**Kick-off: benchtop three-axis dispensing robot**

Small assembly shops still lay adhesive dots and beads by hand, and the amount varies with the operator. They need a benchtop robot that does it from a stored program taught at the machine. We plan 300 a year.

**Work**
- Reach 300 x 300 mm in plan and 100 mm in height.
- Carries 10 kg of work and fixture, and 3 kg of tooling at the head.
- Up to 800 mm/s in plan and 350 mm/s vertically, with 0.02 mm repeatability.
- Customers' fixtures bolt down with M4 screws on a 40 mm grid.

**Adhesive**
- At least 5 litres usable between refills, fed at up to 4 bar.
- Takes throw-away tips with the Luer slip cone of ISO 80369-7.
- The flow must shut off by itself if air or power fails.

**Site**
- An indoor bench where adhesive drips and crumbs fall around the work.
- 230 V mains through an IEC 60320 C14 inlet, and shop air at 5 to 7 bar.
- The robot and its controls fit on 700 x 700 mm of bench, under a shelf at 650 mm. The adhesive store, mains cords and shop air lines don't count.
- The complete set, empty of adhesive, weighs no more than 55 kg.

**Safety**
- One emergency stop removes drive power and stops the adhesive.
- The head must not drop when power goes.

**Making it**
We're a machinery builder with machining, sheet-metal, welding and assembly shops. Outside suppliers offer castings, mouldings, extrusions, forgings, surface finishes, circuit boards and standard motion and pneumatic parts.

The designer's answer:

**What has to move, and how hard**

I estimate 1.7 kg for the table with its saddle, 2.9 kg for the head and 1.1 kg for the vertical slide with its valve. With the brief's loads, Y moves 11.7 kg, X moves 7.0 kg and Z lifts 4.1 kg. The Y speed and the Z weight size the drives.

**Moving the work or moving the bridge**

A travelling bridge would save bench depth. But beam, columns, rails, motor and loaded head come to about 13 kg, on guides more than 400 mm apart, which need a drive on each side. A table moves 11.7 kg on one central belt. So the bridge stands still, the table runs front to back and the head runs across.

The price is depth. The 240 x 200 mm table sweeps from 19 to 519 mm behind the front face. A table 300 mm deep would stand out 31 mm at the front, so larger fixtures overhang the table instead.

**Getting 800 mm/s from a small motor**

A ball screw of 10 mm lead would have to turn at 4,800 rpm, where a stepper has little torque left. A 20-tooth pulley of 3 mm pitch gives 60 mm a turn, so 800 rpm is enough.

- **X and Y:** the 0.9 N m motor pulls 0.9 x 2π / 0.060 = 94 N at standstill. I count on 60% at speed, 57 N. That accelerates Y at 57 / 11.7 = 4.9 m/s², so it reaches full speed in about 66 mm before friction. X gets 8.1 m/s².
- **Z:** 15 teeth give 45 mm a turn, with 126 N at standstill and 75 N running, against 40 N of weight. A spring-applied brake of 1 N m holds 140 N at the belt.

At 4,000 pulses a turn, a step is 0.015 mm on X and Y and 0.011 mm on Z. There are no encoders, so a lost step goes unseen until the next homing.

**Guides that just fit their travel**

Y has two 15 mm rails and X two 12 mm rails, all 420 mm long with two blocks each. On Y the blocks span 96 mm, and 300 mm of travel makes 396. Z has two 9 mm rails of 140 mm, with one 40 mm block each. Travel and block use the whole rail, so rubber buffers stand 0.5 mm past each end.

X and Y have no brakes. After a stop at full speed the table can carry 11.7 x 0.8² / 2 = 3.7 J into three polyurethane buffers, 2 mm past the travel.

**A frame from a few sections**

Side members, Y bed, columns and beam each have a constant section, so they are sawn from 6063-T6 extrusions and milled only where ends, seats, edges and holes need it. Milled from solid, the beam would start as about 4.8 kg of bar and end at 2.0 kg. Both rail seats on beam and bed are cut in one set-up.

Two 40 x 12 mm steel cross bars join the side members and carry the bed. Side members and bed sit on the same top face, and dowels in it set Y square to X. With the table fully forward, its load lies 55 mm beyond the front bar, which takes 115 x 255 / 200 = 147 N. Treated as a centre load on a 411 mm span, that gives 0.18 mm of sag. Aluminium bars would sag three times as much.

The 7 kg head bends the beam less than 0.002 mm. Twist matters more, because the section is open and 3 kg at the nozzle, 153 mm ahead of the web's rear face, applies 4.5 N m.

**Keeping adhesive out of the Y drive**

A fixed aluminium cover lies over the rails and belt. The saddle passes 2 mm under its skirts, and two risers outside them carry the table. A plain cover needs no folded length at the ends of the stroke, as bellows would. It leaves side slots, with only the guide blocks' wipers behind them.

**Five litres can't ride on the head**

A syringe holding 5 litres would exceed the 3 kg tool limit. The adhesive stays in a stainless tank on the bench, and a needle valve on the head does the metering. Air opens the valve and a spring shuts it, so losing air closes it. The spring gives 52 N shut and 64 N at 2 mm lift. Add an estimated 15 N for seals and adhesive, and opening takes 79 N. At 5 bar, the 16 mm piston around its 3 mm needle gives 97 N.

The tank is rolled, turned and TIG-welded, 176 mm in bore with a 4 mm wall. At the 4.5 bar relief pressure, the lid lifts with 0.45 x π/4 x 177² = 11.1 kN, or 2.8 kN on each of four M10 swing bolts.

**Shapes that suit 300 a year**

Carriage, slide, table and saddle are milled from 6061-T6 plate. Deck, hood and rear cover are laser-cut, bent and powder-coated steel, with no moulds to pay back. The press brake can't fold the hood's deep U, so its left cheek is a separate piece, welded on. Pins, piston and nozzle are turned. Motors, guides, belts, solenoid and tank valves, power supplies, drag chain and teach pendant are bought.

**Power, stop and moving leads**

Three drivers at 2.5 A and the motion card at 1 A take 8.5 A of the supply's 8.8 A, a thin margin that has to be measured at full pull. The opened stop contact cuts off the drivers' relay, the brake's coil and both air solenoids.

Mains leads have their own clipped lane along the right side member. Leads for X and Z rise inside the right column, and those for the head go on through a drag chain. The glue hose, the air tube and the lead of the valve's solenoid hang in free bows.

**Putting it together and getting back in**

1. Side members and cross bars are dowelled and screwed, and the complete Y unit is lowered on.
2. The electrics go in from below on their floor plate. Rear panel and deck follow, then saddle, cover and table.
3. Columns, X unit and Z unit follow, then covers, valve, controller and tank.

A floor hatch reaches the Y belt's tension screw. The Z hood lifts off after four screws, with no wire attached. With the feet and six screws out, the floor comes down with the electrics on it, once the leads to the rest of the machine are undone.

**Check against the brief**

- **Reach 300 x 300 x 100 mm:** met as travel, with a tip on that adds 25 mm. The Y range lies 17 mm off the table's centre, so a full-size job must sit that far to the rear. If the bare nozzle stopped 4 mm above the table, such a tip would have only 79 mm left over a bare table. So the tool plate is 103 mm high and holds the valve where the bare nozzle stops at 29 mm, and this tip works from 4 to 104 mm above the table. A shorter tip starts that much higher. A longer one costs height: the operator must enter what the tip adds, and the motion card must lift Z's lower limit by whatever exceeds 25 mm. That function isn't in the model yet and has to be written before release. The bows of the valve's hoses and lead are to be tested at the far corners of the travel.
- **10 kg and 3 kg:** met on drive force. The table's height changes by up to about 0.2 mm along Y under full load, so heights are taught with the work in place.
- **800 and 350 mm/s:** to be tested, since torque at speed is assumed.
- **0.02 mm repeatability:** to be tested, along with beam twist.
- **M4 grid, Luer cone, C14 inlet, 230 V:** met, with 30 M4 holes at 40 mm and a cone 3.95 mm wide at its tip, with 6% taper over 7.5 mm, though robot and valve controller each need a mains cord. Fixture screws must end less than 7 mm below the table, or they scrape the cover.
- **5 litres usable:** met. The tank holds about 5.7 litres to the brim and leaves 0.1 under the dip tube.
- **Feed at 4 bar:** the tank's regulator, 0 to 4 bar, covers it; pressure test to come.
- **5 to 7 bar air:** met by calculation at 5 bar; seal friction to be tested.
- **Shut-off on failure:** met in principle: without power both solenoids vent the air, and the spring's 52 N beats the estimated 15 N of drag; drip to be tested.
- **Drips and crumbs:** to be tested; the cover keeps off what falls from above, but its side slots stay open. If adhesive reaches the rails, the slots need brush strips before release.
- **Bench space:** met, at about 600 x 635 x 576 mm including controller, pendant and rear patch lead.
- **55 kg:** met, at an estimated 46 kg.
- **Emergency stop:** missed, because drive power hangs on a single relay. A welded contact would leave the drivers powered, though without step pulses, and blocks the next start. Drive power must go off even then, so a second relay has to go in series, both with force-guided contacts that the motion card reads back before each start. These contacts must carry the drivers' 7.5 A and bear their switch-on surge, up to 24 / 0.7 = 34 A through the cold inrush limiter and more through a warm one. Still to be worked out are the choice of relays, their room on the floor plate, another input on the card and the second coil's share of the supply's thin margin. The adhesive stops as in a power failure, through both air solenoids. Run-out into the buffers is to be tested.
- **Head must not drop:** holding is met, 140 N against 40 N; how far the head sinks before the brake grips is to be tested.
- **Teaching at the machine:** met, with pendant and keypad.
- **300 a year:** the processes suit it. The large sheet parts need their edges brushed by hand, so the sheet-metal shop gets a brushing bench after the press brake, before the parts go out for finishing.

I haven't yet worked the stop circuit's change or the function for Z's lower limit into the model that follows. Both hold up the release, the stop circuit for safety.

design.py (build123d, millimetres) builds the pieces and their assembly, and ends with product, the parts list, where each made piece names the folder of its shop programs. Part 1 of 5:

FILE: design.py
"""Benchtop three-axis dispensing robot, 300 x 300 x 100, with needle valve, controller, pendant and pressure tank."""
import math
from functools import cache
from typing import NamedTuple

from build123d import *


X, Y, Z = Vector(1, 0, 0), Vector(0, 1, 0), Vector(0, 0, 1)
CUT = Mode.SUBTRACT


def both(size, about=0):
    return about - size, about + size


def spaced(pitch, count, about=0):
    return tuple(about + (k - (count - 1) / 2) * pitch for k in range(count))


def grid(xs, ys, zs):
    xs, ys, zs = (v if isinstance(v, tuple) else (v,) for v in (xs, ys, zs))
    return [Vector(x, y, z) for x in xs for y in ys for z in zs]


def facing(point, way, across=None):
    """The place at a point whose z axis points one way."""
    return Location(Plane(point, x_dir=across, z_dir=way))


# ---- Threads and screws
G14 = 13.16  # ISO 228 G1/4
PITCH = {3: 0.5, 4: 0.7, 5: 0.8, 6: 1, 7: 0.75, 8: 1.25, 10: 1.5, 12: 1, G14: 1.337, 16: 1, 22: 1, 40: 1.5}
CLEAR = {3: 3.4, 4: 4.5, 5: 5.5, 6: 6.6}
COUNTERBORE = {3: (6.2, 3), 4: (7.6, 4.2), 5: (9.5, 5.2)}  # diameter, depth
SCREW_STANDARD = {"Cap": "ISO4762", "Pan": "ISO7045", "Button": "ISO7380", "Countersunk": "ISO10642", "Set": "ISO4026"}
SCREW_HEAD = {"Cap": {3: (5.5, 3), 4: (7, 4), 5: (8.5, 5), 6: (10, 6)}, "Pan": {3: (5.6, 2.4), 4: (8, 3.1), 6: (12, 4.6)},
              "Button": {3: (5.7, 1.65), 4: (7.6, 2.2), 5: (9.5, 2.75)}, "Countersunk": {4: (8.96, 2.48)}}
DOWEL_D, SMALL_DOWEL_D, DOWEL_L, DOWEL_IN, DOWEL_PLAY = 6, 4, 12, 7, 0.03
LEAD_IN, PLASTIC_PRESS, BEARING_PRESS = 0.5, 0.08, 0.01
WASHER_T, LOCK_WASHER_T, SPRING_WASHER_T, STANDOFF_L = 0.5, 0.5, 1.2, 10
EDGE_BREAK = 0.3  # on cut edges that a hand meets
DRILL_POINT = 0.3  # length of a 118 degree point, in diameters

# ---- Base: origin on the bench, under the middle of the front face
BASE_W, BASE_D, FOOT_H, DECK_Z = 440, 510, 20, 125
KNEE_Z, SLOPE_BACK = 60, 28
PANEL_T, COVER_T = 1.5, 1.2
DECK_W = 436
DECK_LINE = [(BASE_D, DECK_Z), (SLOPE_BACK, DECK_Z), (0, KNEE_Z), (0, FOOT_H)]
SIDE_X, SIDE_TOP = BASE_W / 2, DECK_Z - PANEL_T
SIDE_W, SIDE_WEB, SIDE_FLANGE, SIDE_LIP = 20, 9, 18, 14
CHASSIS_T = 8
FLOOR_Z = FOOT_H + CHASSIS_T
EDGE_SCREW_X, DECK_SCREW_Y, END_SCREW_Z = 208, (50, 275, 490), (30, 114)
FOOT_X, FOOT_Y = 193, (35, 478)
CHASSIS_SCREW_Y = (130, 255, 380)
DECK_WINDOW = (116, 438)
HATCH_AT, HATCH_OPENING, HATCH_LAP, HATCH_SCREWS = Vector(0, 110, FOOT_H), (60, 90), 11, grid(both(35.5), both(35), 0)

# Sloped front: x across, y up the slope from the knee, z outward
SLOPE = facing((0, 0, KNEE_Z), (0, KNEE_Z - DECK_Z, SLOPE_BACK), X)
CONTROL_S = 35
KEYPAD_X, KEYPAD_W, KEYPAD_H, KEYPAD_T = -87, 208, 42, 1.2
KEYS_X, KEY_PITCH = -46.5, 15
DISPLAY_X, DISPLAY_S, DISPLAY_W, DISPLAY_H = -147.5, 36, 61, 13
DISPLAY_HOLES = grid(both(37.5), both(15.5), 0)  # 1602 module
BUTTON_X, STOP_X, POWER_X = (40, 181), 85, 135
POWER_CUTOUT, ROCKER_CUTOUT = (22, 28), (19, 13)  # KCD4 and KCD1 rockers
SOCKET_WINDOW_X, SOCKET_Z, SOCKET_WINDOW, SOCKET_Y = -123, 41, (79, 20), 7
DSUB_X, DSUB_SCREWS, USB_X, USB_SCREWS = -143, 25, -103, 29  # DE-9 and USB-B panel sockets
SOCKET_SCREWS = grid(both(DSUB_SCREWS / 2, DSUB_X) + both(USB_SCREWS / 2, USB_X), SOCKET_Y, SOCKET_Z)
SOCKET_FEET = grid(both(44, SOCKET_WINDOW_X), 22, FLOOR_Z)

# Rear panel
INLET_AT, INLET_CUTOUT, INLET_SCREWS = Vector(162, BASE_D, 68), (27.5, 31.5), 40  # IEC 60320 C14 with fuse drawer
FAN_AT, FAN_SIZE, FAN_T, FAN_SCREWS = Vector(91, BASE_D, 71.5), 60, 15, 50
GRILLE_D, GRILLE_HUB, GRILLE_SPOKE = 49, 29, 4
SIGNAL_SOCKETS = grid(spaced(49.5, 3, -126.5), BASE_D, 54)  # GX16: dispensing trigger, inputs, outputs
TRIGGER_PINS, INPUT_PINS, OUTPUT_PINS = 4, 5, 6  # each plug fits its own socket only
SIGNAL_PLUG_L = 36

# Electrics on the chassis
SUPPLY_AT, SUPPLY_HOLES = Vector(122, 280, FLOOR_Z), grid(both(25), both(75), 0)
DRIVERS_AT, DRIVER_HOLES = grid(-120, spaced(84, 3, 345), FLOOR_Z), grid(both(56), 0, 0)
CARD_AT, CARD_SIZE, CARD_LIFT, BOARD_T = Vector(-120, 135, FLOOR_Z), (120, 140), 8, 1.6
CARD_HOLES = grid(both(55), spaced(65, 3), 0)
# Plugs: x, y and JST series. On one board, only plugs of the same pin-out share both series and pin count
PLUG_PITCH = {"VH": 3.96, "XA": 2.5, "XH": 2.5, "EH": 2.5, "PH": 2}
CARD_PLUGS = {"y driver": (-38, 64, "XH"), "x driver": (-22, 64, "XH"), "z driver": (-6, 64, "XH"),
              "y home": (9, 64, "XH"), "x home": (23, 64, "XH"), "z home": (37, 64, "XH"),
              "supply": (53, 48, "VH"), "brake": (53, 35, "XH"), "fan": (53, 24, "PH"), "relay": (53, 13, "EH"),
              "stop": (53, -13, "XA"), "test": (53, -24, "PH"), "run": (53, -35, "PH"), "drives": (53, -46, "EH"),
              "inputs": (-53, 47, "EH"), "outputs": (-53, 28, "XH"), "trigger": (-53, 12, "XA"), "pendant": (-53, -24, "EH"), "usb": (-53, -42, "PH"),
              "display": (-22, -64, "XH"), "keypad": (18, -64, "XH")}
FILTER_AT, RELAY_AT, TERMINALS_AT = Vector(150, 430, FLOOR_Z), Vector(150, 120, FLOOR_Z), Vector(75, 120, FLOOR_Z)
LIMITER_AT = Vector(112, 154, FLOOR_Z)
EAR_HOLES, EAR_T = grid(both(27), 0, 0), 2
EARTH_AT, PANEL_EARTH_AT = Vector(165, 465, FLOOR_Z), Vector(162, BASE_D, 104)
DECK_EARTH = SLOPE * Pos(5, CONTROL_S, 0)  # under the keypad
VENTS = grid(spaced(20, 5), 285, 0)
MAINS_D, MAINS_Z, MAINS_LANES = 3, FOOT_H + SIDE_FLANGE + 1.5, spaced(3, 5, 202.5)  # on the right side member's lip
MAINS_CLIPS = grid(190, (90, 225, 340, 435), FOOT_H + SIDE_FLANGE)

# ---- Columns
COLUMN_W, COLUMN_D, COLUMN_Y, COLUMN_FOOT, COLUMN_TOP, COLUMN_CAP_T, COLUMN_R = 25, 100, 446, 23, 462, 2, 1.5
COLUMN_WALL, COLUMN_WEB, COLUMN_WEB_Y, COLUMN_CELL_R = 5, 6, 24, 0.8
COLUMN_SCREW_Y, COLUMN_SCREW_Z, ACCESS_D = 36, (32, 113), 11
CABLE_HOLE_D, CABLE_HOLE_Z = 16, (72, 373)


# ---- Drives. Each has its own frame: x along the travel toward the motor, z from the motor's face toward the carriage
class Guide(NamedTuple):
    """A miniature linear guide of the MGN series."""
    width: float
    height: float
    length: float
    pitch: float
    holes: int
    under_head: float
    block: tuple  # length, width, underside, top
    block_holes: tuple  # along, across, deep
    gauge: float  # between the two rails
    seat: float  # above the motor's face
    blocks_at: tuple


class Belt(NamedTuple):
    """An HTD 3M timing belt with its pulley, idler and clamp."""
    teeth: int  # of the pulley
    length: float
    width: float
    edge: float  # above the motor's face
    flange_d: float
    bearing: tuple  # bore, outside, width, inner ring's outside
    clip: tuple  # DIN 6799: groove, outside, thickness
    carriage: float  # underside, above the motor's face
    clamp_side: float

    @property
    def lead(self):
        return self.teeth * BELT_PITCH

    @property
    def wheel_d(self):
        return round(self.lead / math.pi - 2 * BELT_CORD, 2)

    @property
    def drum_d(self):
        """The belt stands on its teeth on the plain idler, so this has the pulley's root diameter."""
        return self.wheel_d - 2 * TOOTH_H

    @property
    def centres(self):
        return (self.length - self.lead) / 2

    @property
    def land(self):
        """Where the clamp plate seats."""
        return self.wheel_d / 2 + BELT_BACK - BELT_SQUEEZE

    @property
    def low(self):
        return self.edge - 1.5

    @property
    def high(self):
        return self.edge + self.width + 1.5


XY_TRAVEL, Z_TRAVEL = 300, 100
Y_GUIDE = Guide(15, 10, 420, 40, 11, 5.5, (42, 32, 4, 16), (20, 25, 4), 80, 14, both(27))  # MGN15C
X_GUIDE = Guide(12, 8, 420, 25, 17, 3.5, (45.4, 27, 3, 13), (20, 20, 3.5), 60, 17, both(24.5))  # MGN12H
Z_GUIDE = Guide(9, 6.5, 140, 20, 7, 3, (40, 20, 2, 10), (16, 15, 3), 45, 8, (0,))  # MGN9H
BELT_PITCH, BELT_CORD, BELT_BACK, TOOTH_W, TOOTH_H = 3, 0.38, 1.2, 2, 1.2  # HTD 3M
BELT_SQUEEZE, TOOTH_SQUEEZE = 0.2, 0.1  # in the clamps
XY_BELT = Belt(20, 828, 15, 9, 23, (5, 13, 4, 7.6), (4, 9, 0.7), 30, 0.5)  # bearing 695
Z_BELT = Belt(15, 375, 10, 10, 18, (4, 9, 4, 5.6), (3.2, 7, 0.6), 27, -1.5)  # bearing 684
MOTOR_SIZE, MOTOR_L, MOTOR_FLANGE, PILOT_D, SHAFT_D, SHAFT_FLAT = 57, 55, 5, 38.1, 6.35, 2.7  # NEMA 23
MOTOR_HOLES = grid(both(23.57), both(23.57), 0)
MOTOR_TORQUE, RUNNING_SHARE = 0.9, 0.6  # N m holding, and the share of it left at speed
BRAKE_D, BRAKE_L = 46, 24
HUB_D, HUB_START, SET_SCREW_Z, SET_SCREW_WAYS = 16, 2, 4.75, (X, Y)  # a set screw on each of the shaft's two flats
WEB_T, RIB_INSIDE, SHOULDER_H = 6, 19.5, 1.5  # beam and bed
MOTOR_U = 188
IDLER_U = MOTOR_U - XY_BELT.centres
IDLER_TRAVEL, IDLER_BIAS = 6, 1  # 4 inward to slip the belt over the flanges, 2 outward to tension it
TENSIONER_T, TENSIONER_ENDS, PIN_FOOT_D, PIN_PRESS, PIN_COLLAR_D = 10, (-9, 21), 6, 0.03, 7.4
TENSIONER_SCREWS, ANCHOR_U, ANCHOR_SCREWS = grid(10, both(12), 0), 37, grid(0, both(8.5), 0)  # from the idler
CLAMP_L, CLAMP_PLATE_T, CLAMP_SCREW_U, CLAMP_SCREW_DOWN, CLAMP_FIX_U = 24, 3, 8.5, 3.2, 4
CLAMP_U = 5.5  # off the carriage's middle: it clears both switch and pulley by 9 at the ends of the travel
FLAG_T, FLAG_REACH, SWITCH_BASE_T, SWITCH_HOLES = 1, 24, 3, grid(-7.5, both(3.5), 0)
SWITCH_U = CLAMP_U - XY_TRAVEL / 2 - FLAG_REACH
SWITCH_LEAD_AT = Vector(SWITCH_U + 0.5, -4.5, 0)  # straight through the web, under the switch
# End buffers, two on X and three on Y, meet the carriage squarely 2 past each end of the travel
END_BUFFER_D, END_BUFFER_L, END_BUFFER_STUD, END_BUFFER_GAP = 10, 15, 6, 2

# Y axis
Y_MIDDLE, TABLE_Y, BED_Z = 269, 264, 97
Y_AXIS = facing((0, Y_MIDDLE, BED_Z), Z, Y)
SADDLE = Y_AXIS * Pos(TABLE_Y - Y_MIDDLE, 0, 0)
BED_W, BED_ENDS, BED_SCREW_V = 100, (-215, 220), 26
BAR_U, BAR_W, BAR_T, BAR_END = (-95, 105), 40, 12, SIDE_X - SIDE_WEB - 0.5
BARS_AT, BAR_SCREW_X, BAR_SCREW_Y = grid(0, tuple(Y_MIDDLE + u for u in BAR_U), BED_Z), SIDE_X - (SIDE_W + SIDE_WEB) / 2, 12
BAR_DOWEL_X, BED_DOWEL_V = 205, 40  # the bars are dowelled to side members and bed, which sets Y square to X
DECK_POST_D, DECK_POST_H, DECK_POSTS = 12, SIDE_TOP - BED_Z, grid(both(66), 0, 0)
SADDLE_L, SADDLE_T, RISER_V, RISER_T, RISER_H, RISER_SCREW_U, RISER_SCREW_SEAT = 100, 6, 75, 10, 27, 42, 19.5
SADDLE_TOP = XY_BELT.carriage + SADDLE_T
TABLE_W, TABLE_D, TABLE_T, TABLE_PITCH, TABLE_SCREW_U = 240, 200, 8, 40, 30
Y_COVER_W, Y_COVER_H, Y_COVER_L, Y_SKIRT = 132, 28, 474, 18
END_BLOCK_D, END_BLOCK_LEAN = 25, 14
Y_BUFFER_SEAT, Y_BUFFER_RECESS_H = (Y_COVER_L - XY_TRAVEL - SADDLE_L) / 2 - END_BUFFER_GAP - END_BUFFER_L, 13
Y_BUFFERS = grid(spaced(16, 3), Y_BUFFER_SEAT, 5.5)  # from the end block's toe
Y_COVER_SCREWS, END_BLOCK_SCREWS = grid(both(43), 20.5, 0), grid(both(55), 11, 0)  # from the end block's toe
END_BLOCKS = [Pos(0, Y_MIDDLE, DECK_Z) * Rot(0, 0, turn) * Pos(0, -Y_COVER_L / 2, 0) for turn in (0, 180)]

# X axis
BEAM_Y, BEAM_Z, BEAM_H, HEAD_X = 439, 412, 100, -8
X_AXIS = facing((0, BEAM_Y, BEAM_Z), -Y, X)
CARRIAGE = X_AXIS * Pos(HEAD_X, 0, 0)
BEAM_BACK, BEAM_FRONTS, BEAM_FLANGE, BEAM_BOSS_V = -12, (28, 22), 5, 31  # the lower flange stops short of the belt clamp's screws
BEAM_SCREW_V, BEAM_SCREW_W, BEAM_DOWEL = 40, -3, (-31, 9)
FASCIA_W, FASCIA_T, FASCIA_SCREW_U, FASCIA_GROOVES = 39, 4, 215, spaced(4.5, 6, 27.5)
REAR_COVER_SCREW_U, REAR_COVER_SCREW_W = spaced(124, 4), -4
SHELF_Z, SHELF_HOLE_AT, GROMMET_D = 444, (134, 478), 20
CARRIAGE_W, CARRIAGE_T, CARRIAGE_ENDS, CARRIAGE_PAD = 78, 8, (-66, 70), 14
CARRIAGE_SCREW_U, CARRIAGE_SCREW_V = 31, 59
CARRIAGE_EAR_U, CARRIAGE_EAR_V = SIDE_X - XY_TRAVEL / 2 - END_BUFFER_GAP - END_BUFFER_L, 24
X_BUFFERS = grid(0, BEAM_Y - XY_BELT.carriage - 3 - COLUMN_Y, both(16, BEAM_Z))  # in the columns' inner walls
HEAD_DOWELS = [Vector(u, v, XY_BELT.carriage + CARRIAGE_PAD) for u, v in ((0, CARRIAGE_SCREW_V), (18, -CARRIAGE_SCREW_V))]

# Z axis
HEAD_Y, Z_MOTOR_Z = BEAM_Y - XY_BELT.carriage - CARRIAGE_PAD, 533
Z_AXIS = facing((HEAD_X, HEAD_Y, Z_MOTOR_Z), -Y, Z)
HOOD = Pos(HEAD_X, HEAD_Y, Z_MOTOR_Z)
HOOD_POST_L, HOOD_POSTS, HOOD_PLAY = 80, grid(both(35), 0, (-36, 33)), 0.4
HOOD_W, HOOD_FRONT, HOOD_BACK, HOOD_R = 88, -61, HOOD_POST_L + COVER_T, 7
HOOD_TOP, HOOD_STEP, HOOD_BOTTOM, HOOD_SCREW_U = 43, -48, -185, (19, -165)
HOOD_SEAM = 10  # on the left side alone, since the brake can't fold a U this deep; welded and ground flush
HOOD_LIP_W, HOOD_LIP_D = 68, 22  # keeps fingers out
HOOD_CABLE_AT, SMALL_GROMMET_D = (33, -22), 13
BACK_PLATE_W, BACK_PLATE_ENDS = HOOD_W - 2 * (COVER_T + HOOD_PLAY), (-186, HOOD_TOP - 2)
Z_DOWN = 13
Z_RAIL_U = -100
Z_BLOCK_U = Z_RAIL_U + Z_TRAVEL / 2 - Z_DOWN
Z_CLAMP_U, Z_FLAG_U = Z_BLOCK_U + 12, Z_BLOCK_U + 8
BUFFER_D, BUFFER_H, BUFFER_SEAT, BUFFER_GAP = 12, 8, 4, 0.5
Z_BUFFERS = grid(both((Z_TRAVEL + Z_GUIDE.block[0] + BUFFER_D) / 2 + BUFFER_GAP, Z_RAIL_U), 17, Z_GUIDE.seat)
Z_SHOULDER_W, Z_SHOULDER_H = 2.5, 1  # the rails' datum
Z_IDLER_U, Z_LEAD_AT = -Z_BELT.centres, Vector(5, -33, 0)
Z_TENSIONER_W, Z_TENSIONER_ENDS, Z_TENSIONER_FLOOR, Z_PIN_SEAT = 20, (-16, 12), 2, 7  # from the idler; it slides in a pocket
Z_LOCK_SCREWS, Z_JACK_W = grid(-10.5, both(5.5), 0), (Z_TENSIONER_FLOOR + Z_GUIDE.seat) / 2
SLIDE_W, SLIDE_ENDS, SLIDE_BACK, SLIDE_FRONT, SLIDE_CHANNEL = 67, (-202, Z_BLOCK_U + 23), 18, 33, 23
Z_FLAG = Pos(Z_FLAG_U, -(SLIDE_W + FLAG_T) / 2, Z_GUIDE.seat - WEB_T) * Rot(0, 0, 180)
Z_SWITCH = Z_FLAG * Pos(-FLAG_REACH - Z_DOWN, 0, WEB_T)
SHOE_W, SHOE_T, SHOE_FRONT, SHOE_SCREW_V = 84, 10, 65, 22

# Drag chain
LINK_PITCH, LINK_H, LINK_W, CHAIN_Y = 20, 14, 18, 486
BEND_HEADINGS = (180, 135, 90, 45, 0)
CHAIN_FIXED_X, CHAIN_FIXED_LINKS, CHAIN_BEND_X, CHAIN_HEAD_X = 108, 5, -92, -6
TROUGH_W, TROUGH_H, TROUGH_T, TROUGH_ENDS = 20.4, 3.5, 1, (-218, 112)
CHAIN_LOW = SHELF_Z + TROUGH_T + LINK_H / 2
CHAIN_HIGH = CHAIN_LOW + sum(LINK_PITCH * math.sin(math.radians(h)) for h in BEND_HEADINGS)
CHAIN_SCREW_U, CHAIN_FLOOR = (9, 18), 1.5  # from the end link's pin

# ---- Valve: origin on the needle, between the air cylinder and the fluid body
VALVE_Y, VALVE_Z = 286, 359
VALVE = Pos(HEAD_X, VALVE_Y, VALVE_Z)
VALVE_W, CYLINDER_H, FLUID_BODY_H, VALVE_CAP_T, VALVE_SCREW = 24, 60, 24, 5, 8.5
BORE_D, BORE_FLOOR, AIR_PORT_Z, GLUE_PORT_Z = 16, 28, 31.5, -12
CAP_VENT_W, CAP_VENT_DEPTH, CAP_VENT_LAP = 2, 1, 1.5
NEEDLE_D, NEEDLE_LIFT, PISTON_BORE, PISTON_Z, PISTON_H = 3.02, 2, 3, 36, 8  # the piston is pressed on
SPRING_D, SPRING_WIRE, SPRING_FITTED = 13, 1.5, CYLINDER_H - PISTON_Z - PISTON_H
BUSH_D, BUSH_ENDS, BUSH_BORE, GLAND_D, GLAND_L = 7, (-3, 20), 3.1, 5.5, 2
BUSH_END_PLAY = 0.2  # so that the cylinder seats on the fluid body, never on the guide
SEAT_STUB, SEAT_L, SEAT_BORE, SEAT_DEPTH, SEAT_OUTLET = 9.5, 33, 6, 27.5, 2.5
INSERT_D, INSERT_L, INSERT_MOUTH, ORIFICE_D, POINT_ANGLE = 5, 4, 2.8, 1.5, 60
POINT_RISE = 0.5 / math.tan(math.radians(POINT_ANGLE / 2))  # along the point, for each mm of diameter
SEAT_NECK, SEAT_GLAND, SEAT_GLAND_L, NOZZLE_GLAND = 10.7, 12.3, 1.5, (6, 0.75)  # the O-rings are squeezed 20 and 25%
NOZZLE_L, NOZZLE_D, NOZZLE_FLANGE, NUT_TOP, NUT_L, NUT_FLATS, NUT_FLATS_L = 18, 6, (10, 4), 8, 18, 15, 5
LUER_D, LUER_L, LUER_TAPER = 3.95, 7.5, 0.06  # male slip cone to ISO 80369-7, for throw-away dispensing tips
PORT_STUD, PORT_WASHER_T, PORT_WASHER_SQUEEZE = 5, 0.6, 0.1
NOZZLE_TIP = -FLUID_BODY_H - SEAT_L - NOZZLE_L
LEAK_WINDOW, LEAK_WINDOW_Z, LEAK_WINDOW_DEPTH = (11, 11), 10.5, 17
BRACKET_T, BRACKET_ENDS, FLUID_SCREW_Z, CYLINDER_SCREW_Z = 6, (-20, 155), -6, 21
BRACKET_BACK = VALVE_W / 2 + BRACKET_T
BRACKET_SPARE_HOLES = grid(-5, BRACKET_BACK, 150) + grid(VALVE_SCREW, BRACKET_BACK, (78, 88))
TOOL_PLATE_W, TOOL_PLATE_H, TOOL_PLATE_T, TOOL_HOLE_Z = 55, 103, 6, spaced(14, 3, 42)
TOOL_PLATE_BACK = HEAD_Y - SHOE_FRONT - VALVE_Y
TOOL_PLATE_FOOT = Z_MOTOR_Z + SLIDE_ENDS[0] - SHOE_T - VALVE_Z
TOOL_DOWEL_X = both(13)  # the valve comes back to its place after cleaning
SOLENOID_AT, SOLENOID_HOLES, SOLENOID_PORT = Vector(-VALVE_W / 2, BRACKET_BACK, 124), grid(7, 0, spaced(13.5, 3)), (-14, -10, 17.5)

# ---- Controller: origin under the middle of its front, on the tray
CONTROLLER_AT = Vector(-290, 396, 238.5)
CONTROLLER = Pos(CONTROLLER_AT)
CASE_W, CASE_D, CASE_H, CASE_CAP_T, CASE_CAP_LIP, CASE_SPIGOT = 56, 160, 238.5, 4, 3, 10
CASE_SCREW_Y, CASE_SCREW_Z, CASE_FEET = 62, 5, grid(0, both(50, CASE_D / 2), 0)
VACUUM_AT, TIMER_AT, OUTLET_AT, LAMP_AT = Vector(0, 0, 211), Vector(-13, 0, 141.5), Vector(12, 0, 142), Vector(7, 0, 124.5)
ROCKERS_AT, REGULATOR_AT, GAUGE_AT = grid(0, 0, (185.5, 166.5)), Vector(0, 0, 96), Vector(0, 0, 37.5)
CASE_INLET_AT, AIR_INLET_AT, TRIGGER_AT = grid(0, CASE_D, (196, 128, 99))
CASE_GRIP_AT = Vector(CASE_W / 2, 130, 213)
CASE_EARTH_AT, CASE_LID_SCREW = Vector(-20, CASE_D, 222.5), Vector(0, CASE_D, CASE_H - CASE_CAP_T - CASE_SCREW_Z)
COVER_EARTH_AT = Vector(-CASE_W / 2, 95, 214)
CASE_WALL = facing((CASE_W / 2, CASE_D / 2, 0), -X, -Y)  # the right wall from outside: x forward, y up, z inward
TIMER_BOARD_AT, TIMER_BOARD_SIZE, TIMER_BOARD_HOLES = Vector(0, 175, 0), (70, 60), grid(both(30), both(25), 0)
TIMER_PLUGS = {"supply": (-16, -24, "VH"), "air": (-2, -25, "XH"), "valve": (-16, 25, "XA"), "trigger": (-2, 25, "XA"),
               "time": (12, -25, "EH"), "mode": (12, 25, "XH"), "lamp": (29, 0, "PH")}
CASE_SOLENOID_AT, CASE_SOLENOID_HOLES = Vector(-10, 115, 0), grid(both(8), 0, 0)
CASE_SUPPLY_AT, CASE_SUPPLY_HOLES = Vector(-46, 50, 0), grid(both(19.55), 0, 0)
TRAY_T, TRAY_LEFT, TRAY_FRONT, TRAY_BACK, TRAY_H, TRAY_LIP, TRAY_TAB_Y = 2.5, -36, -8, 166, 66, 13, 45
TRAY_SCREW_Z = (253, 287)

# ---- Pendant: origin at the middle of its lower back edge; x across, y up, z toward its face
PENDANT_Z, PENDANT_GAP, HOOK_Z, HOOK_D = 230, 2, 443, 6
PENDANT = facing((SIDE_X + COLUMN_W + PENDANT_GAP, COLUMN_Y, PENDANT_Z), X, Y)
PENDANT_W, PENDANT_GRIP_W, PENDANT_H, PENDANT_T, PENDANT_WAIST, PENDANT_BOW = 105, 92, 201, 26, 117, 24
PENDANT_SCREEN, PENDANT_SCREEN_Y = (76, 46), 158

# ---- Tank: origin on the bench
TANK = Pos(433, 235, 0)
TANK_D, TANK_H, TANK_WALL, TANK_EDGE_R = 184, 248, 4, 2
TANK_BORE = TANK_D - 2 * TANK_WALL
TANK_SEAT_D, TANK_PLAY, TANK_BOTTOM_T, TANK_BOTTOM_Z, RIM_BORE, RIM_H, RIM_PROUD = 178, 0.4, 10, 4, 163, 12, 1
SEAL_BORE, SEAL_CORD, SEAL_GROOVE, SEAL_STRETCH = 165, 4, (5, 3.1), 2  # stretched, the ring stays in the lifted lid
LID_D, LID_T, LID_EAR_R, LID_EAR_W = 198, 15, 121, 34
LID_Z = TANK_H + RIM_PROUD
LID = TANK * Pos(0, 0, LID_Z + LID_T)
DIP_TUBE_TOP, DIP_TUBE_GAP = -14, 5
DIP_TUBE_L = LID_Z + LID_T + DIP_TUBE_TOP - TANK_BOTTOM_Z - TANK_BOTTOM_T - DIP_TUBE_GAP
SWING_R, SWING_Z, SWING_ANGLES, SWING_D, EYE_W = 109, 197, (45, 135, 225, 315), 10, 12
LUG_T, LUG_H, LUG_GAP = 4, 26, 12.6
AIR_PORT, VENT_PORT, RELIEF_PORT, GLUE_PORT = Vector(-66, 0, 0), Vector(0, -66, 0), Vector(0, 66, 0), Vector(0, 0, 0)
REGULATOR_TURN, REGULATOR_H, PORT_THREAD = 40, 32, 8
OUTLET_H, OUTLET_STEM_Z, KNOB_COLLAR, KNOB_BUSH = 32, 14, (22, 4), (14, 28)


# ======== Features, used inside a BuildPart
def block(xs, ys, zs, mode=Mode.ADD, r=0):
    """A box between two values on each axis, with its upright edges rounded by r."""
    with BuildSketch(Plane.XY.offset(min(zs))) as plan:
        with Locations((sum(xs) / 2, sum(ys) / 2)):
            Rectangle(abs(xs[1] - xs[0]), abs(ys[1] - ys[0]))
        if r:
            fillet(plan.vertices(), r)
    extrude(plan.sketch, abs(zs[1] - zs[0]), mode=mode)


def prism(points, span, plane=Plane.XY, mode=Mode.ADD, r=0):
    """A polygon, extruded between two offsets from a plane."""
    with BuildSketch(plane.offset(min(span))) as plan:
        Polygon(*points, align=None)
        if r:
            fillet(plan.vertices(), r)
    extrude(plan.sketch, abs(span[1] - span[0]), dir=plane.z_dir, mode=mode)


def rod(d, span, at=(0, 0, 0), way=Z, mode=Mode.ADD):
    with Locations(facing(Vector(at) + way * sum(span) / 2, way)):
        Cylinder(d / 2, abs(span[1] - span[0]), mode=mode)


def hexagon(flats, span, mode=Mode.ADD):
    with BuildSketch(Plane.XY.offset(span[0])) as plan:
        RegularPolygon(flats / 2, 6, major_radius=False)
    extrude(plan.sketch, span[1] - span[0], mode=mode)


def slots(width, travel, points, span, turn=0):
    with BuildSketch(Plane.XY.offset(span[0])) as plan:
        with Locations(*[(p.X, p.Y) for p in points]):
            SlotCenterToCenter(travel, width, rotation=turn)
    extrude(plan.sketch, span[1] - span[0], mode=CUT)


def turned(profile, mode=Mode.ADD):
    """A section of (diameter, z) corners, revolved about z."""
    with BuildSketch(Plane.XZ) as half:
        Polygon(*[(d / 2, z) for d, z in profile], align=None)
    revolve(half.sketch, Axis.Z, mode=mode)


def bored(steps, points, way):
    """Holes of (diameter, depth) corners that start at the points and run one way."""
    with BuildPart() as hole:
        turned([(0, 0), *steps] + ([(0, steps[-1][1])] if steps[-1][0] else []))
    add([facing(p, way) * hole.part for p in points], mode=CUT)


def drilled(d, points, way, through):
    bored([(d, 0), (d, through)], points, way)


def tapped(m, points, way, depth):
    """Blind threads; the core hole runs two pitches deeper."""
    core, end = m - PITCH[m], depth + 2 * PITCH[m]
    bored([(m, 0), (m, depth), (core, depth), (core, end), (0, end + DRILL_POINT * core)], points, way)


def dowelled(points, way, d=DOWEL_D):
    """Blind H7 holes for dowels."""
    core, end = round(d - 0.2, 1), DOWEL_IN + 2
    bored([(d + 0.6, 0), (d, 0.3), (d, end - 0.5), (core, end - 0.5), (core, end), (0, end + DRILL_POINT * core)], points, way)


def counterbored(m, points, way, through, depth=None):
    d, depth = COUNTERBORE[m][0], depth or COUNTERBORE[m][1]
    bored([(d, 0), (d, depth), (CLEAR[m], depth), (CLEAR[m], through)], points, way)


def countersunk(m, points, way, through):
    d = SCREW_HEAD["Countersunk"][m][0]
    bored([(d, 0), (CLEAR[m], (d - CLEAR[m]) / 2), (CLEAR[m], through)], points, way)


def window(size, place, through, r=0):
    """A rectangular cut-out, from a face inward."""
    with BuildPart() as opening:
        block(both(size[0] / 2), both(size[1] / 2), (-through, 0), r=r)
    add(place * opening.part, mode=CUT)


def moved(points, *by):
    """Points shifted by a vector, or carried to a place."""
    place = by[0] if isinstance(by[0], Location) else Pos(*by)
    return [(place * Pos(p)).position for p in points]


def mirrored(half):
    """A whole outline from its right half."""
    return half + [(-a, b) for a, b in reversed(half)]


def inset(line, t):
    """An open polyline, shifted to its left."""
    points = [Vector(p) for p in line]
    lefts = [Z.cross(b - a).normalized() for a, b in zip(points, points[1:])]
    return [tuple(p + (a + b) * t / (1 + a.dot(b)))[:2] for p, a, b in zip(points, lefts[:1] + lefts, lefts + lefts[-1:])]


def folded(line, t, span, plane=Plane.XY, r=None):
    """Sheet that lies to the left of a polyline, bent to an inside radius of one thickness unless r is given."""
    other = inset(line, t)
    with BuildSketch(plane.offset(span[0])) as strip:
        Polygon(*line, *reversed(other), align=None)
        for before, corner, after, twin in zip(line, line[1:], line[2:], other[1:]):
            turns_left = (Vector(corner) - Vector(before)).cross(Vector(after) - Vector(corner)).Z > 0
            for point, outside in ((corner, turns_left), (twin, not turns_left)):
                fillet(strip.vertices().sort_by_distance((*point, 0))[0], (r or t) + t * outside)
    extrude(strip.sketch, span[1] - span[0], dir=plane.z_dir)


def sheet_rim(sheet, at):
    """The cut edges round one side of a sheet, across its bends; at is a point on that side.
    On covers too large for the tumbler they are broken with an abrasive brush."""
    faces = sheet.faces()
    side = [faces.sort_by_distance(at)[0]]
    for face in side:
        rim = face.outer_wire().edges()
        side += [f for f in faces if f not in side and any(e in rim and f.normal_at(e @ 0.5).dot(face.normal_at(e @ 0.5)) > 0.999 for e in f.edges())]
    edges = [e for face in side for e in face.outer_wire().edges()]
    return ShapeList(e for e in edges if edges.count(e) == 1)


def rail_holes(guide, middle=0):
    return grid(spaced(guide.pitch, guide.holes, middle), both(guide.gauge / 2), guide.seat)


def block_holes(guide, height, middle=0):
    along, across, _ = guide.block_holes
    return [at + p for at in grid(guide.blocks_at, both(guide.gauge / 2), height) for p in grid(both(along / 2, middle), both(across / 2), 0)]


def clamp_holes(belt, side):
    return grid(both(CLAMP_SCREW_U), side, belt.carriage - CLAMP_SCREW_DOWN)


def clamp_fixings(belt, height, middle=0):
    return grid(both(CLAMP_FIX_U, middle), belt.clamp_side + 4, height)


def motor_seat(u, through):
    """The bore for a NEMA 23 pilot, 0.05 clear."""
    d = PILOT_D + 0.05
    bored([(d + 2 * LEAD_IN, 0), (d, LEAD_IN), (d, through)], [(u, 0, 0)], Z)


def drive_holes(guide):
    """What the beam and the Y bed have in common."""
    motor_seat(MOTOR_U, WEB_T)
    tapped(4, moved(MOTOR_HOLES, MOTOR_U, 0, 0), Z, 8.5)
    tapped(3, rail_holes(guide), -Z, 8)
    slots(8, IDLER_TRAVEL, grid(IDLER_U + IDLER_BIAS, 0, 0), (0, WEB_T))
    drilled(4, moved(TENSIONER_SCREWS, IDLER_U, 0, 0) + moved(ANCHOR_SCREWS, IDLER_U + ANCHOR_U, 0, 0), Z, WEB_T)
    drilled(3, moved(SWITCH_HOLES, SWITCH_U, 0, 0), Z, WEB_T)
    drilled(CLEAR[4], [SWITCH_LEAD_AT], Z, WEB_T)


# ======== Base
def side_section(side):
    inner, web, lip_top = SIDE_X - SIDE_W, SIDE_X - SIDE_WEB, FOOT_H + SIDE_FLANGE
    return [(side * x, z) for x, z in (
        (SIDE_X, FOOT_H), (SIDE_X, SIDE_TOP), (inner, SIDE_TOP), (inner, BED_Z), (web, BED_Z),
        (web, lip_top), (inner - SIDE_LIP, lip_top), (inner - SIDE_LIP, FLOOR_Z), (inner, FLOOR_Z), (inner, FOOT_H))]


def bar_screws(side):
    return [p for at in BARS_AT for p in grid(side * BAR_SCREW_X, both(BAR_SCREW_Y, at.Y), SIDE_TOP)]


def side_member(side):
    back = BASE_D - PANEL_T
    _, brow, knee, toe = inset(DECK_LINE, PANEL_T)
    with BuildPart() as member:
        prism(side_section(side), (-back, 0), Plane.XZ)
        with BuildSketch(Plane.YZ) as flank:
            Polygon((back, FOOT_H), (back, SIDE_TOP), brow, knee, toe, align=None)
            fillet([flank.vertices().sort_by_distance((*p, 0))[0] for p in (brow, knee)], 3)
        extrude(amount=SIDE_X, both=True, mode=Mode.INTERSECT)
        tapped(6, grid(side * EDGE_SCREW_X, DECK_SCREW_Y, SIDE_TOP), -Z, 10.5)
        tapped(6, grid(side * EDGE_SCREW_X, PANEL_T, END_SCREW_Z[0]), Y, 10.5)
        tapped(6, grid(side * EDGE_SCREW_X, back, END_SCREW_Z), -Y, 10.5)
        drilled(5, grid(side * FOOT_X, FOOT_Y + CHASSIS_SCREW_Y, FLOOR_Z), Z, SIDE_FLANGE - CHASSIS_T)
        tapped(6, grid(side * SIDE_X, both(COLUMN_SCREW_Y, COLUMN_Y), COLUMN_SCREW_Z), -side * X, 13)
        dowelled(grid(side * SIDE_X, COLUMN_Y, COLUMN_SCREW_Z), -side * X)
        counterbored(4, bar_screws(side), -Z, SIDE_TOP - BED_Z)
        drilled(DOWEL_D + DOWEL_PLAY, moved(BARS_AT, side * BAR_DOWEL_X, 0, 0), Z, SIDE_TOP - BED_Z)
        if side > 0:
            drilled(CABLE_HOLE_D, [(SIDE_X, COLUMN_Y + COLUMN_SCREW_Y, CABLE_HOLE_Z[0])], -X, SIDE_WEB)
            drilled(3, MAINS_CLIPS, -Z, SIDE_FLANGE - CHASSIS_T)
    return member.part


def make_left_side_member():
    return side_member(-1)


def make_right_side_member():
    return side_member(1)


def make_chassis():
    """Carries all the electrics, and comes out downward with them."""
    with BuildPart() as plate:
        block(both(SIDE_X - SIDE_W - 0.3), (PANEL_T + 0.5, BASE_D - PANEL_T - 0.5), (FOOT_H, FLOOR_Z), r=2)
        slots(9, 120, VENTS, (FOOT_H, FLOOR_Z), 90)
        window(HATCH_OPENING, Pos(HATCH_AT + Z * CHASSIS_T), CHASSIS_T, 6)
        drilled(4, moved(HATCH_SCREWS, HATCH_AT), Z, CHASSIS_T)
        drilled(CLEAR[5], grid(both(FOOT_X), FOOT_Y + CHASSIS_SCREW_Y, FLOOR_Z), -Z, CHASSIS_T)
        drilled(CLEAR[4], moved(SUPPLY_HOLES, SUPPLY_AT), -Z, CHASSIS_T)
        drilled(4, ear_holes() + [EARTH_AT], -Z, CHASSIS_T)
        drilled(3, moved(CARD_HOLES, CARD_AT) + SOCKET_FEET, -Z, CHASSIS_T)
    return plate.part


def ear_holes():
    """Where drivers, filter, relay, inrush limiter and terminal strip are screwed down."""
    return [at + p for at in DRIVERS_AT for p in DRIVER_HOLES] + [at + p for at in (FILTER_AT, RELAY_AT, LIMITER_AT, TERMINALS_AT) for p in EAR_HOLES]


def make_hatch():
    """Shuts the chassis under the Y belt's tensioner"""
    with BuildPart() as hatch:
        block(*[both(side / 2 + HATCH_LAP) for side in HATCH_OPENING], (-COVER_T, 0), r=4)
        drilled(CLEAR[4], HATCH_SCREWS, -Z, COVER_T)
    return hatch.part


def make_deck():
    inward = -Plane(SLOPE).z_dir
    with BuildPart() as deck:
        folded(DECK_LINE, PANEL_T, both(DECK_W / 2), Plane.YZ)
        chamfer([edge for z in (DECK_Z, SIDE_TOP) for edge in sheet_rim(deck, (0, Y_MIDDLE, z))], EDGE_BREAK)
        window(DECK_WINDOW, Pos(0, Y_MIDDLE, DECK_Z), PANEL_T, 4)
        drilled(CLEAR[6], grid(both(EDGE_SCREW_X), DECK_SCREW_Y, DECK_Z), -Z, PANEL_T)
        drilled(CLEAR[6], grid(both(EDGE_SCREW_X), 0, END_SCREW_Z[0]), Y, PANEL_T)
        drilled(CLEAR[4], [p for end in END_BLOCKS for p in moved(END_BLOCK_SCREWS, end)], -Z, PANEL_T)
        drilled(16.2, moved(grid(BUTTON_X, CONTROL_S, 1), SLOPE), inward, 3)
        drilled(22.3, moved(grid(STOP_X, CONTROL_S, 1), SLOPE), inward, 3)  # IEC 60947-5-1 D22
        drilled(4.2, moved(DISPLAY_HOLES, SLOPE * Pos(DISPLAY_X, DISPLAY_S, 1)), inward, 3)
        drilled(4, moved([Z], DECK_EARTH), inward, 3)
        window(SOCKET_WINDOW, facing((SOCKET_WINDOW_X, 0, SOCKET_Z), -Y, X), PANEL_T, 1)
        chamfer(deck.faces().sort_by(Axis.Y)[0].inner_wires().sort_by(SortBy.LENGTH)[-1].edges(), EDGE_BREAK)  # fingers reach into this window
        window(POWER_CUTOUT, SLOPE * Pos(POWER_X, CONTROL_S, 1), 3)
        window((DISPLAY_W + 2, DISPLAY_H + 2), SLOPE * Pos(DISPLAY_X, DISPLAY_S, 1), 3, 1)
        window((26, 7), SLOPE * Pos(KEYS_X, CONTROL_S, 1), 3, 1)  # for the keypad's tail and plug
    return deck.part


def make_rear_panel():
    with BuildPart() as panel:
        with BuildSketch(Plane.XZ.offset(-BASE_D)):
            with Locations((0, (FOOT_H + SIDE_TOP) / 2)):
                RectangleRounded(DECK_W, SIDE_TOP - FOOT_H - 0.2, 1.5)
        extrude(amount=PANEL_T)
        with BuildSketch(Plane(FAN_AT, x_dir=Z, z_dir=-Y)):
            Circle(GRILLE_D / 2)
            Circle(GRILLE_HUB / 2, mode=CUT)
            with PolarLocations(GRILLE_D / 2, 3):
                Rectangle(GRILLE_HUB, GRILLE_SPOKE, mode=CUT)
        extrude(amount=PANEL_T, mode=CUT)
        chamfer(panel.faces().sort_by(Axis.Y)[-1].edges(), EDGE_BREAK)  # rim and grille
        chamfer(panel.faces().sort_by(Axis.Y)[0].outer_wire().edges(), EDGE_BREAK)
        window(INLET_CUTOUT, facing(INLET_AT, Y, X), PANEL_T, 1)
        drilled(CLEAR[3], moved(grid(both(INLET_SCREWS / 2), 0, 0), INLET_AT), -Y, PANEL_T)
        drilled(CLEAR[4], moved(grid(both(FAN_SCREWS / 2), 0, both(FAN_SCREWS / 2)), FAN_AT), -Y, PANEL_T)
        drilled(CLEAR[6], grid(both(EDGE_SCREW_X), BASE_D, END_SCREW_Z), -Y, PANEL_T)
        drilled(16.2, SIGNAL_SOCKETS, -Y, PANEL_T)
        drilled(4, [PANEL_EARTH_AT], -Y, PANEL_T)  # the earth stud lies flush under the paint
    return panel.part


def make_socket_plate():
    with BuildPart() as plate:
        folded([(SOCKET_Y, KNEE_Z - 2), (SOCKET_Y, FLOOR_Z), (SOCKET_Y + 22, FLOOR_Z)], COVER_T, both(50, SOCKET_WINDOW_X), Plane.YZ)
        window((19.5, 11), facing((DSUB_X, SOCKET_Y, SOCKET_Z), -Y, X), COVER_T, 1)
        window((15, 12), facing((USB_X, SOCKET_Y, SOCKET_Z), -Y, X), COVER_T)
        drilled(CLEAR[3], SOCKET_SCREWS, Y, COVER_T)
        drilled(CLEAR[3], SOCKET_FEET, Z, COVER_T)
    return plate.part


# ======== Y axis
def rail_rib(guide, stock=0):
    """A rail's shoulder and seat, from the outside inward."""
    edge = (guide.gauge + guide.width) / 2
    return [(edge + 2.5, guide.seat + SHOULDER_H), (edge - stock, guide.seat + SHOULDER_H), (edge - stock, guide.seat + stock),
            (RIB_INSIDE, guide.seat + stock), (RIB_INSIDE, WEB_T)]


def bed_section(stock=0):
    return mirrored([(BED_W / 2, 0), *rail_rib(Y_GUIDE, stock)])


def make_y_bed():
    with BuildPart() as bed:
        prism(bed_section(), BED_ENDS, Plane.YZ)
        drive_holes(Y_GUIDE)
        counterbored(5, grid(BAR_U, both(BED_SCREW_V), Y_GUIDE.seat), -Z, Y_GUIDE.seat)
        dowelled(grid(BAR_U, both(BED_DOWEL_V), 0), Z, DOWEL_D + DOWEL_PLAY)
    return bed.part


def bar_dowels():
    return grid(both(BAR_DOWEL_X) + both(BED_DOWEL_V), 0, 0)


def make_cross_bar():
    with BuildPart() as bar:
        block(both(BAR_END), both(BAR_W / 2), (-BAR_T, 0))
        drilled(4, grid(both(BAR_SCREW_X), both(BAR_SCREW_Y), 0), -Z, BAR_T)
        drilled(5, grid(both(BED_SCREW_V), 0, 0), -Z, BAR_T)
        drilled(CLEAR[4], DECK_POSTS, -Z, BAR_T)
        dowelled(bar_dowels(), -Z)
    return bar.part


def make_deck_post():
    """Carries the deck beside its window."""
    with BuildPart() as post:
        rod(DECK_POST_D, (0, DECK_POST_H))
        tapped(4, [(0, 0, 0)], Z, 10)
    return post.part


def make_saddle():
    with BuildPart() as saddle:
        block(both(SADDLE_L / 2), both(RISER_V + RISER_T / 2), (XY_BELT.carriage, SADDLE_TOP))
        drilled(CLEAR[3], block_holes(Y_GUIDE, SADDLE_TOP) + clamp_fixings(XY_BELT, SADDLE_TOP, CLAMP_U), -Z, SADDLE_T)
        drilled(4, grid(both(RISER_SCREW_U), both(RISER_V), SADDLE_TOP), -Z, SADDLE_T)
    return saddle.part


def make_riser():
    with BuildPart() as riser:
        block(both(SADDLE_L / 2), both(RISER_T / 2), (0, RISER_H))
        counterbored(4, grid(both(RISER_SCREW_U), 0, RISER_H), -Z, RISER_H, RISER_H - RISER_SCREW_SEAT)
        tapped(5, grid(both(TABLE_SCREW_U), 0, RISER_H), -Z, 11)
    return riser.part


def make_table():
    with BuildPart() as table:
        block(both(TABLE_D / 2), both(TABLE_W / 2), (0, TABLE_T), r=5)
        drilled(4, grid(spaced(TABLE_PITCH, 5), spaced(TABLE_PITCH, 6), 0), Z, TABLE_T)
        counterbored(5, grid(both(TABLE_SCREW_U), both(RISER_V), TABLE_T), -Z, TABLE_T)
    return table.part


def end_block_section():
    top = Y_COVER_H - PANEL_T
    return [(0, 0), (Y_BUFFER_SEAT, 0), (Y_BUFFER_SEAT, Y_BUFFER_RECESS_H), (END_BLOCK_D, Y_BUFFER_RECESS_H), (END_BLOCK_D, top), (END_BLOCK_LEAN, top), (0, 1)]


def make_y_end_block():
    half, top = Y_COVER_W / 2 - PANEL_T - 0.2, Y_COVER_H - PANEL_T
    with BuildPart() as end:
        prism(end_block_section(), both(half), Plane.YZ)
        for x in both(half):  # relief for the cover's bends
            block(both(PANEL_T, x), (0, END_BLOCK_D), (top - PANEL_T, top), CUT)
        tapped(4, moved(Y_COVER_SCREWS, 0, 0, top), -Z, 8)
        tapped(4, END_BLOCK_SCREWS, Z, 8)
        tapped(4, Y_BUFFERS, -Y, 8)
    return end.part


def make_y_cover():
    hem, brow = Y_COVER_H - Y_SKIRT, Y_COVER_L / 2 - END_BLOCK_LEAN
    with BuildPart() as cover:
        folded(mirrored([(Y_COVER_W / 2, hem), (Y_COVER_W / 2, Y_COVER_H)]), PANEL_T, both(Y_COVER_L / 2), Plane.XZ)
        flank = mirrored([(brow + 8, hem), (brow, Y_COVER_H - 4), (brow, Y_COVER_H + 1)])
        prism(flank, both(Y_COVER_W), Plane.YZ, Mode.INTERSECT)
        chamfer(sheet_rim(cover, (0, 0, Y_COVER_H)), EDGE_BREAK)
        screws_at = [p for end in END_BLOCKS for p in moved(Y_COVER_SCREWS, Pos(0, -Y_MIDDLE, Y_COVER_H - DECK_Z) * end)]
        drilled(CLEAR[4], screws_at, -Z, PANEL_T)
    return cover.part


# ======== Pieces that the drives share
def make_tensioner():
    with BuildPart() as slider:
        block(TENSIONER_ENDS, both(18), (-TENSIONER_T, 0), r=2)
        bored([(PIN_FOOT_D + 0.6, 0), (PIN_FOOT_D, 0.3), (PIN_FOOT_D, TENSIONER_T)], [(0, 0, 0)], -Z)
        slots(CLEAR[4], IDLER_TRAVEL, moved(TENSIONER_SCREWS, -IDLER_BIAS, 0, 0), (-TENSIONER_T, 0))
    return slider.part

def make_z_tensioner():
    """A jack screw through the back plate's lower end draws it tight, and two screws from behind lock it. Its upstand keeps fingers from the idler."""
    top, recess = Z_GUIDE.seat, Z_GUIDE.seat - Z_PIN_SEAT
    with BuildPart() as slider:
        block(Z_TENSIONER_ENDS, both(Z_TENSIONER_W / 2), (Z_TENSIONER_FLOOR, Z_BELT.high), r=3)
        block((Z_TENSIONER_ENDS[0] + 3, Z_TENSIONER_ENDS[1]), both(Z_TENSIONER_W / 2), (top, Z_BELT.high), CUT)
        bored([(COUNTERBORE[4][0], 0), (COUNTERBORE[4][0], recess), (PIN_FOOT_D, recess), (PIN_FOOT_D, top)], [(0, 0, top)], -Z)
        drilled(3, Z_LOCK_SCREWS, Z, top)
        tapped(3, [(Z_TENSIONER_ENDS[0], 0, Z_JACK_W)], X, 9.5)
    return slider.part


def make_tension_anchor():
    with BuildPart() as anchor:
        block(both(5), both(14), (-TENSIONER_T, 0))
        drilled(CLEAR[4], ANCHOR_SCREWS, -Z, TENSIONER_T)
        drilled(4, [(5, 0, -TENSIONER_T / 2)], -X, 10)
    return anchor.part


def journal(belt):
    """An idler pin from its bearing shoulder up: a g6 journal, on which the inner rings slip, clip groove and lead-in."""
    d, (groove, _, clip_t), top = belt.bearing[0] - 0.01, belt.clip, belt.high + 0.05
    return [(d, belt.low), (d, top), (groove, top), (groove, top + clip_t + 0.05), (d, top + clip_t + 0.05),
            (d, belt.high + 1.7), (d - 0.6, belt.high + 2), (0, belt.high + 2)]


def pin_foot(end, seat):
    """An idler pin up to its collar: it is pressed into the tensioner."""
    foot = PIN_FOOT_D + PIN_PRESS
    return [(0, end), (foot - 0.6, end), (foot, end + 0.8), (foot, seat), (PIN_COLLAR_D, seat)]


def idler_pin_profile():
    return [*pin_foot(1 - TENSIONER_T, 0), (PIN_COLLAR_D, XY_BELT.low), *journal(XY_BELT)]


def z_idler_pin_profile():
    top, shoulder = Z_GUIDE.seat, 5.4
    return [*pin_foot(Z_TENSIONER_FLOOR + 0.2, Z_PIN_SEAT), (PIN_COLLAR_D, top), (shoulder, top), (shoulder, Z_BELT.low), *journal(Z_BELT)]


def make_idler_pin():
    with BuildPart() as pin:
        turned(idler_pin_profile())
    return pin.part


def make_z_idler_pin():
    with BuildPart() as pin:
        turned(z_idler_pin_profile())
    return pin.part


def idler(belt):
    seat, width = belt.bearing[1:3]
    fit = seat - BEARING_PRESS  # N7
    with BuildPart() as roller:
        rod(belt.drum_d, (belt.low, belt.high))
        for end, way in ((belt.low, Z), (belt.high, -Z)):
            rod(belt.flange_d, (0, 1), (0, 0, end), way)
        for end, way in ((belt.low, Z), (belt.high, -Z)):
            bored([(fit + 0.6, 0), (fit, 0.3), (fit, width), (seat - 1.5, width), (seat - 1.5, belt.width)], [(0, 0, end)], way)
    return roller.part


def make_idler():
    return idler(XY_BELT)


def make_z_idler():
    return idler(Z_BELT)


def belt_clamp(belt):
    """The clamp plate squeezes the belt's back before it seats, and wedges its teeth into the grooves."""
    face, ledge = belt.wheel_d / 2, belt.edge + belt.width + 0.2
    with BuildPart() as clamp:
        block(both(CLAMP_L / 2), (belt.clamp_side, belt.land), (belt.edge - 0.5, belt.carriage))
        block(both(CLAMP_L / 2), (face, belt.land), (0, ledge), CUT)
        with BuildSketch(Plane.XZ.offset(-face)):
            with Locations(*[(u, ledge / 2) for u in spaced(BELT_PITCH, CLAMP_L // BELT_PITCH - 1)]):
                SlotOverall(ledge - 0.2, TOOTH_W - TOOTH_SQUEEZE, rotation=90)
        extrude(amount=TOOTH_H, mode=CUT)
        drilled(CLEAR[3], clamp_holes(belt, belt.clamp_side), Y, 12)
        tapped(3, clamp_fixings(belt, belt.carriage), -Z, 7)
    return clamp.part


def make_belt_clamp():
    return belt_clamp(XY_BELT)


def make_z_belt_clamp():
    return belt_clamp(Z_BELT)


def clamp_plate(belt):
    low, high = belt.edge - 0.5, belt.carriage - 0.2
    with BuildPart() as plate:
        prism(mirrored([(CLAMP_L / 2, low), (CLAMP_L / 2, high)]), (-CLAMP_PLATE_T, 0), Plane.XZ, r=1)
        drilled(3, clamp_holes(belt, 0), Y, CLAMP_PLATE_T)
    return plate.part


def make_clamp_plate():
    return clamp_plate(XY_BELT)


def make_z_clamp_plate():
    return clamp_plate(Z_BELT)


def make_home_flag():
    half, tip, top = CLAMP_L / 2, -FLAG_REACH - 2, XY_BELT.carriage - 0.2
    with BuildPart() as flag:
        prism([(half, top), (-half, top), (-half, 20), (tip, 20), (tip, 13), (-6, 13), (half, 22)], both(FLAG_T / 2), Plane.XZ, r=1)
        drilled(CLEAR[3], clamp_holes(XY_BELT, -FLAG_T / 2), Y, FLAG_T)
    return flag.part


# ======== Bridge
def column_cells():
    """The three hollows of the column's profile, each between two values of y."""
    end, (near, far) = COLUMN_D / 2 - COLUMN_WALL, both(COLUMN_WEB / 2, COLUMN_WEB_Y)
    return [(-end, -far), (-near, near), (far, end)]


def column_screws():
    return grid(0, both(COLUMN_SCREW_Y), COLUMN_SCREW_Z) + grid(0, BEAM_Y - BEAM_SCREW_W - COLUMN_Y, both(BEAM_SCREW_V, BEAM_Z))


def column_dowels():
    return grid(0, 0, COLUMN_SCREW_Z) + grid(0, BEAM_Y - BEAM_DOWEL[1] - COLUMN_Y, BEAM_Z + BEAM_DOWEL[0])


def column(side):
    """Origin on the bench, under the middle of the inner face."""
    with BuildPart() as post:
        block((0, side * COLUMN_W), both(COLUMN_D / 2), (COLUMN_FOOT, COLUMN_TOP), r=COLUMN_R)
        for cell in column_cells():
            block((side * COLUMN_WALL, side * (COLUMN_W - COLUMN_WALL)), cell, (COLUMN_FOOT, COLUMN_TOP), CUT, r=COLUMN_CELL_R)
        drilled(CLEAR[6], column_screws(), side * X, COLUMN_WALL)
        drilled(ACCESS_D, moved(column_screws(), side * COLUMN_W, 0, 0), -side * X, COLUMN_WALL)
        drilled(DOWEL_D + DOWEL_PLAY, column_dowels(), side * X, COLUMN_WALL)
        tapped(3, grid(side * COLUMN_W / 2, both(COLUMN_WEB_Y), COLUMN_TOP), -Z, 7.5)
        drilled(4, X_BUFFERS, side * X, COLUMN_WALL)
        if side > 0:
            drilled(CABLE_HOLE_D, grid(0, COLUMN_SCREW_Y, CABLE_HOLE_Z), X, COLUMN_WALL)
            drilled(CLEAR[5], [(COLUMN_W, 0, HOOK_Z)], -X, COLUMN_WALL)
        else:
            drilled(4, grid(0, COLUMN_SCREW_Y, TRAY_SCREW_Z), -X, COLUMN_WALL)
    return post.part


def make_left_column():
    return column(-1)


def make_right_column():
    return column(1)


def make_column_cap():
    with BuildPart() as cap:
        block(both(COLUMN_W / 2), both(COLUMN_D / 2), (0, COLUMN_CAP_T), r=COLUMN_R)
        drilled(CLEAR[3], grid(0, both(COLUMN_WEB_Y), 0), Z, COLUMN_CAP_T)
    return cap.part


def beam_section(stock=0):
    edge, rib = BEAM_H / 2, rail_rib(X_GUIDE, stock)
    upper, lower = ([(BEAM_BOSS_V, 0), (BEAM_BOSS_V, BEAM_BACK), (edge, BEAM_BACK), (edge, front), (edge - BEAM_FLANGE, front),
                     (edge - BEAM_FLANGE, WEB_T), (rib[0][0], WEB_T), *rib] for front in BEAM_FRONTS)
    return upper + [(-v, w) for v, w in reversed(lower)]


def make_beam():
    with BuildPart() as beam:
        prism(beam_section(), both(SIDE_X), Plane.YZ)
        drive_holes(X_GUIDE)
        drilled(4, grid(both(FASCIA_SCREW_U), 0, 0), Z, WEB_T)
        for side in (-1, 1):
            tapped(6, grid(side * SIDE_X, both(BEAM_SCREW_V), BEAM_SCREW_W), -side * X, 13)
            dowelled([(side * SIDE_X, *BEAM_DOWEL)], -side * X)
            tapped(3, grid(REAR_COVER_SCREW_U, side * BEAM_H / 2, REAR_COVER_SCREW_W), -side * Y, 6)
    return beam.part


def fascia_section():
    """The ribbed cover: six grooves above and below a plain band, and bevelled edges."""
    grooves = [p for v in reversed(FASCIA_GROOVES) for p in ((v + 1.1, FASCIA_T), (v + 0.4, FASCIA_T - 0.9), (v - 0.4, FASCIA_T - 0.9), (v - 1.1, FASCIA_T))]
    return mirrored([(BEAM_H / 2 - EDGE_BREAK, 0), (BEAM_H / 2, EDGE_BREAK), (BEAM_H / 2, 2), (BEAM_H / 2 - 9, FASCIA_T), *grooves])


def make_ribbed_cover():
    with BuildPart() as cover:
        prism(fascia_section(), both(SIDE_X - 0.3), Plane.YZ)
        drilled(CLEAR[4], grid(both(FASCIA_SCREW_U), 0, 0), Z, FASCIA_T)
    return cover.part


def shelf_nuts():
    return grid((*(CHAIN_FIXED_X - LINK_PITCH + u for u in CHAIN_SCREW_U), TROUGH_ENDS[0] + 7), CHAIN_Y, SHELF_Z - COVER_T)


def make_rear_cover():
    top, bottom, back = BEAM_Z + BEAM_H / 2 + COVER_T, BEAM_Z - BEAM_H / 2 - COVER_T, COLUMN_Y + COLUMN_D / 2
    lap, step = BEAM_Y - 2, BEAM_Y - BEAM_BACK + 2.5
    guard = BEAM_Y - BEAM_FRONTS[0]  # the lower leg keeps fingers from the belt
    with BuildPart() as cover:
        folded([(guard, bottom), (back, bottom), (back, SHELF_Z), (step, SHELF_Z), (step, top), (lap, top)], COVER_T, both(SIDE_X - 0.4), Plane.YZ)
        chamfer(sheet_rim(cover, (0, back, BEAM_Z)), EDGE_BREAK)
        for z, way in ((top, -Z), (bottom, Z)):
            drilled(CLEAR[3], grid(REAR_COVER_SCREW_U, BEAM_Y - REAR_COVER_SCREW_W, z), way, COVER_T)
        drilled(GROMMET_D, [(*SHELF_HOLE_AT, SHELF_Z)], -Z, COVER_T)
        drilled(4.2, shelf_nuts(), Z, COVER_T)
    return cover.part


def trough_section():
    half = TROUGH_W / 2
    return mirrored([(half, 0), (half, TROUGH_H), (half - TROUGH_T, TROUGH_H), (half - TROUGH_T, TROUGH_T)])


def make_chain_trough():
    with BuildPart() as trough:
        prism(trough_section(), TROUGH_ENDS, Plane.YZ)
        drilled(CLEAR[3], [(p.X, 0, 0) for p in shelf_nuts()], Z, TROUGH_T)
    return trough.part
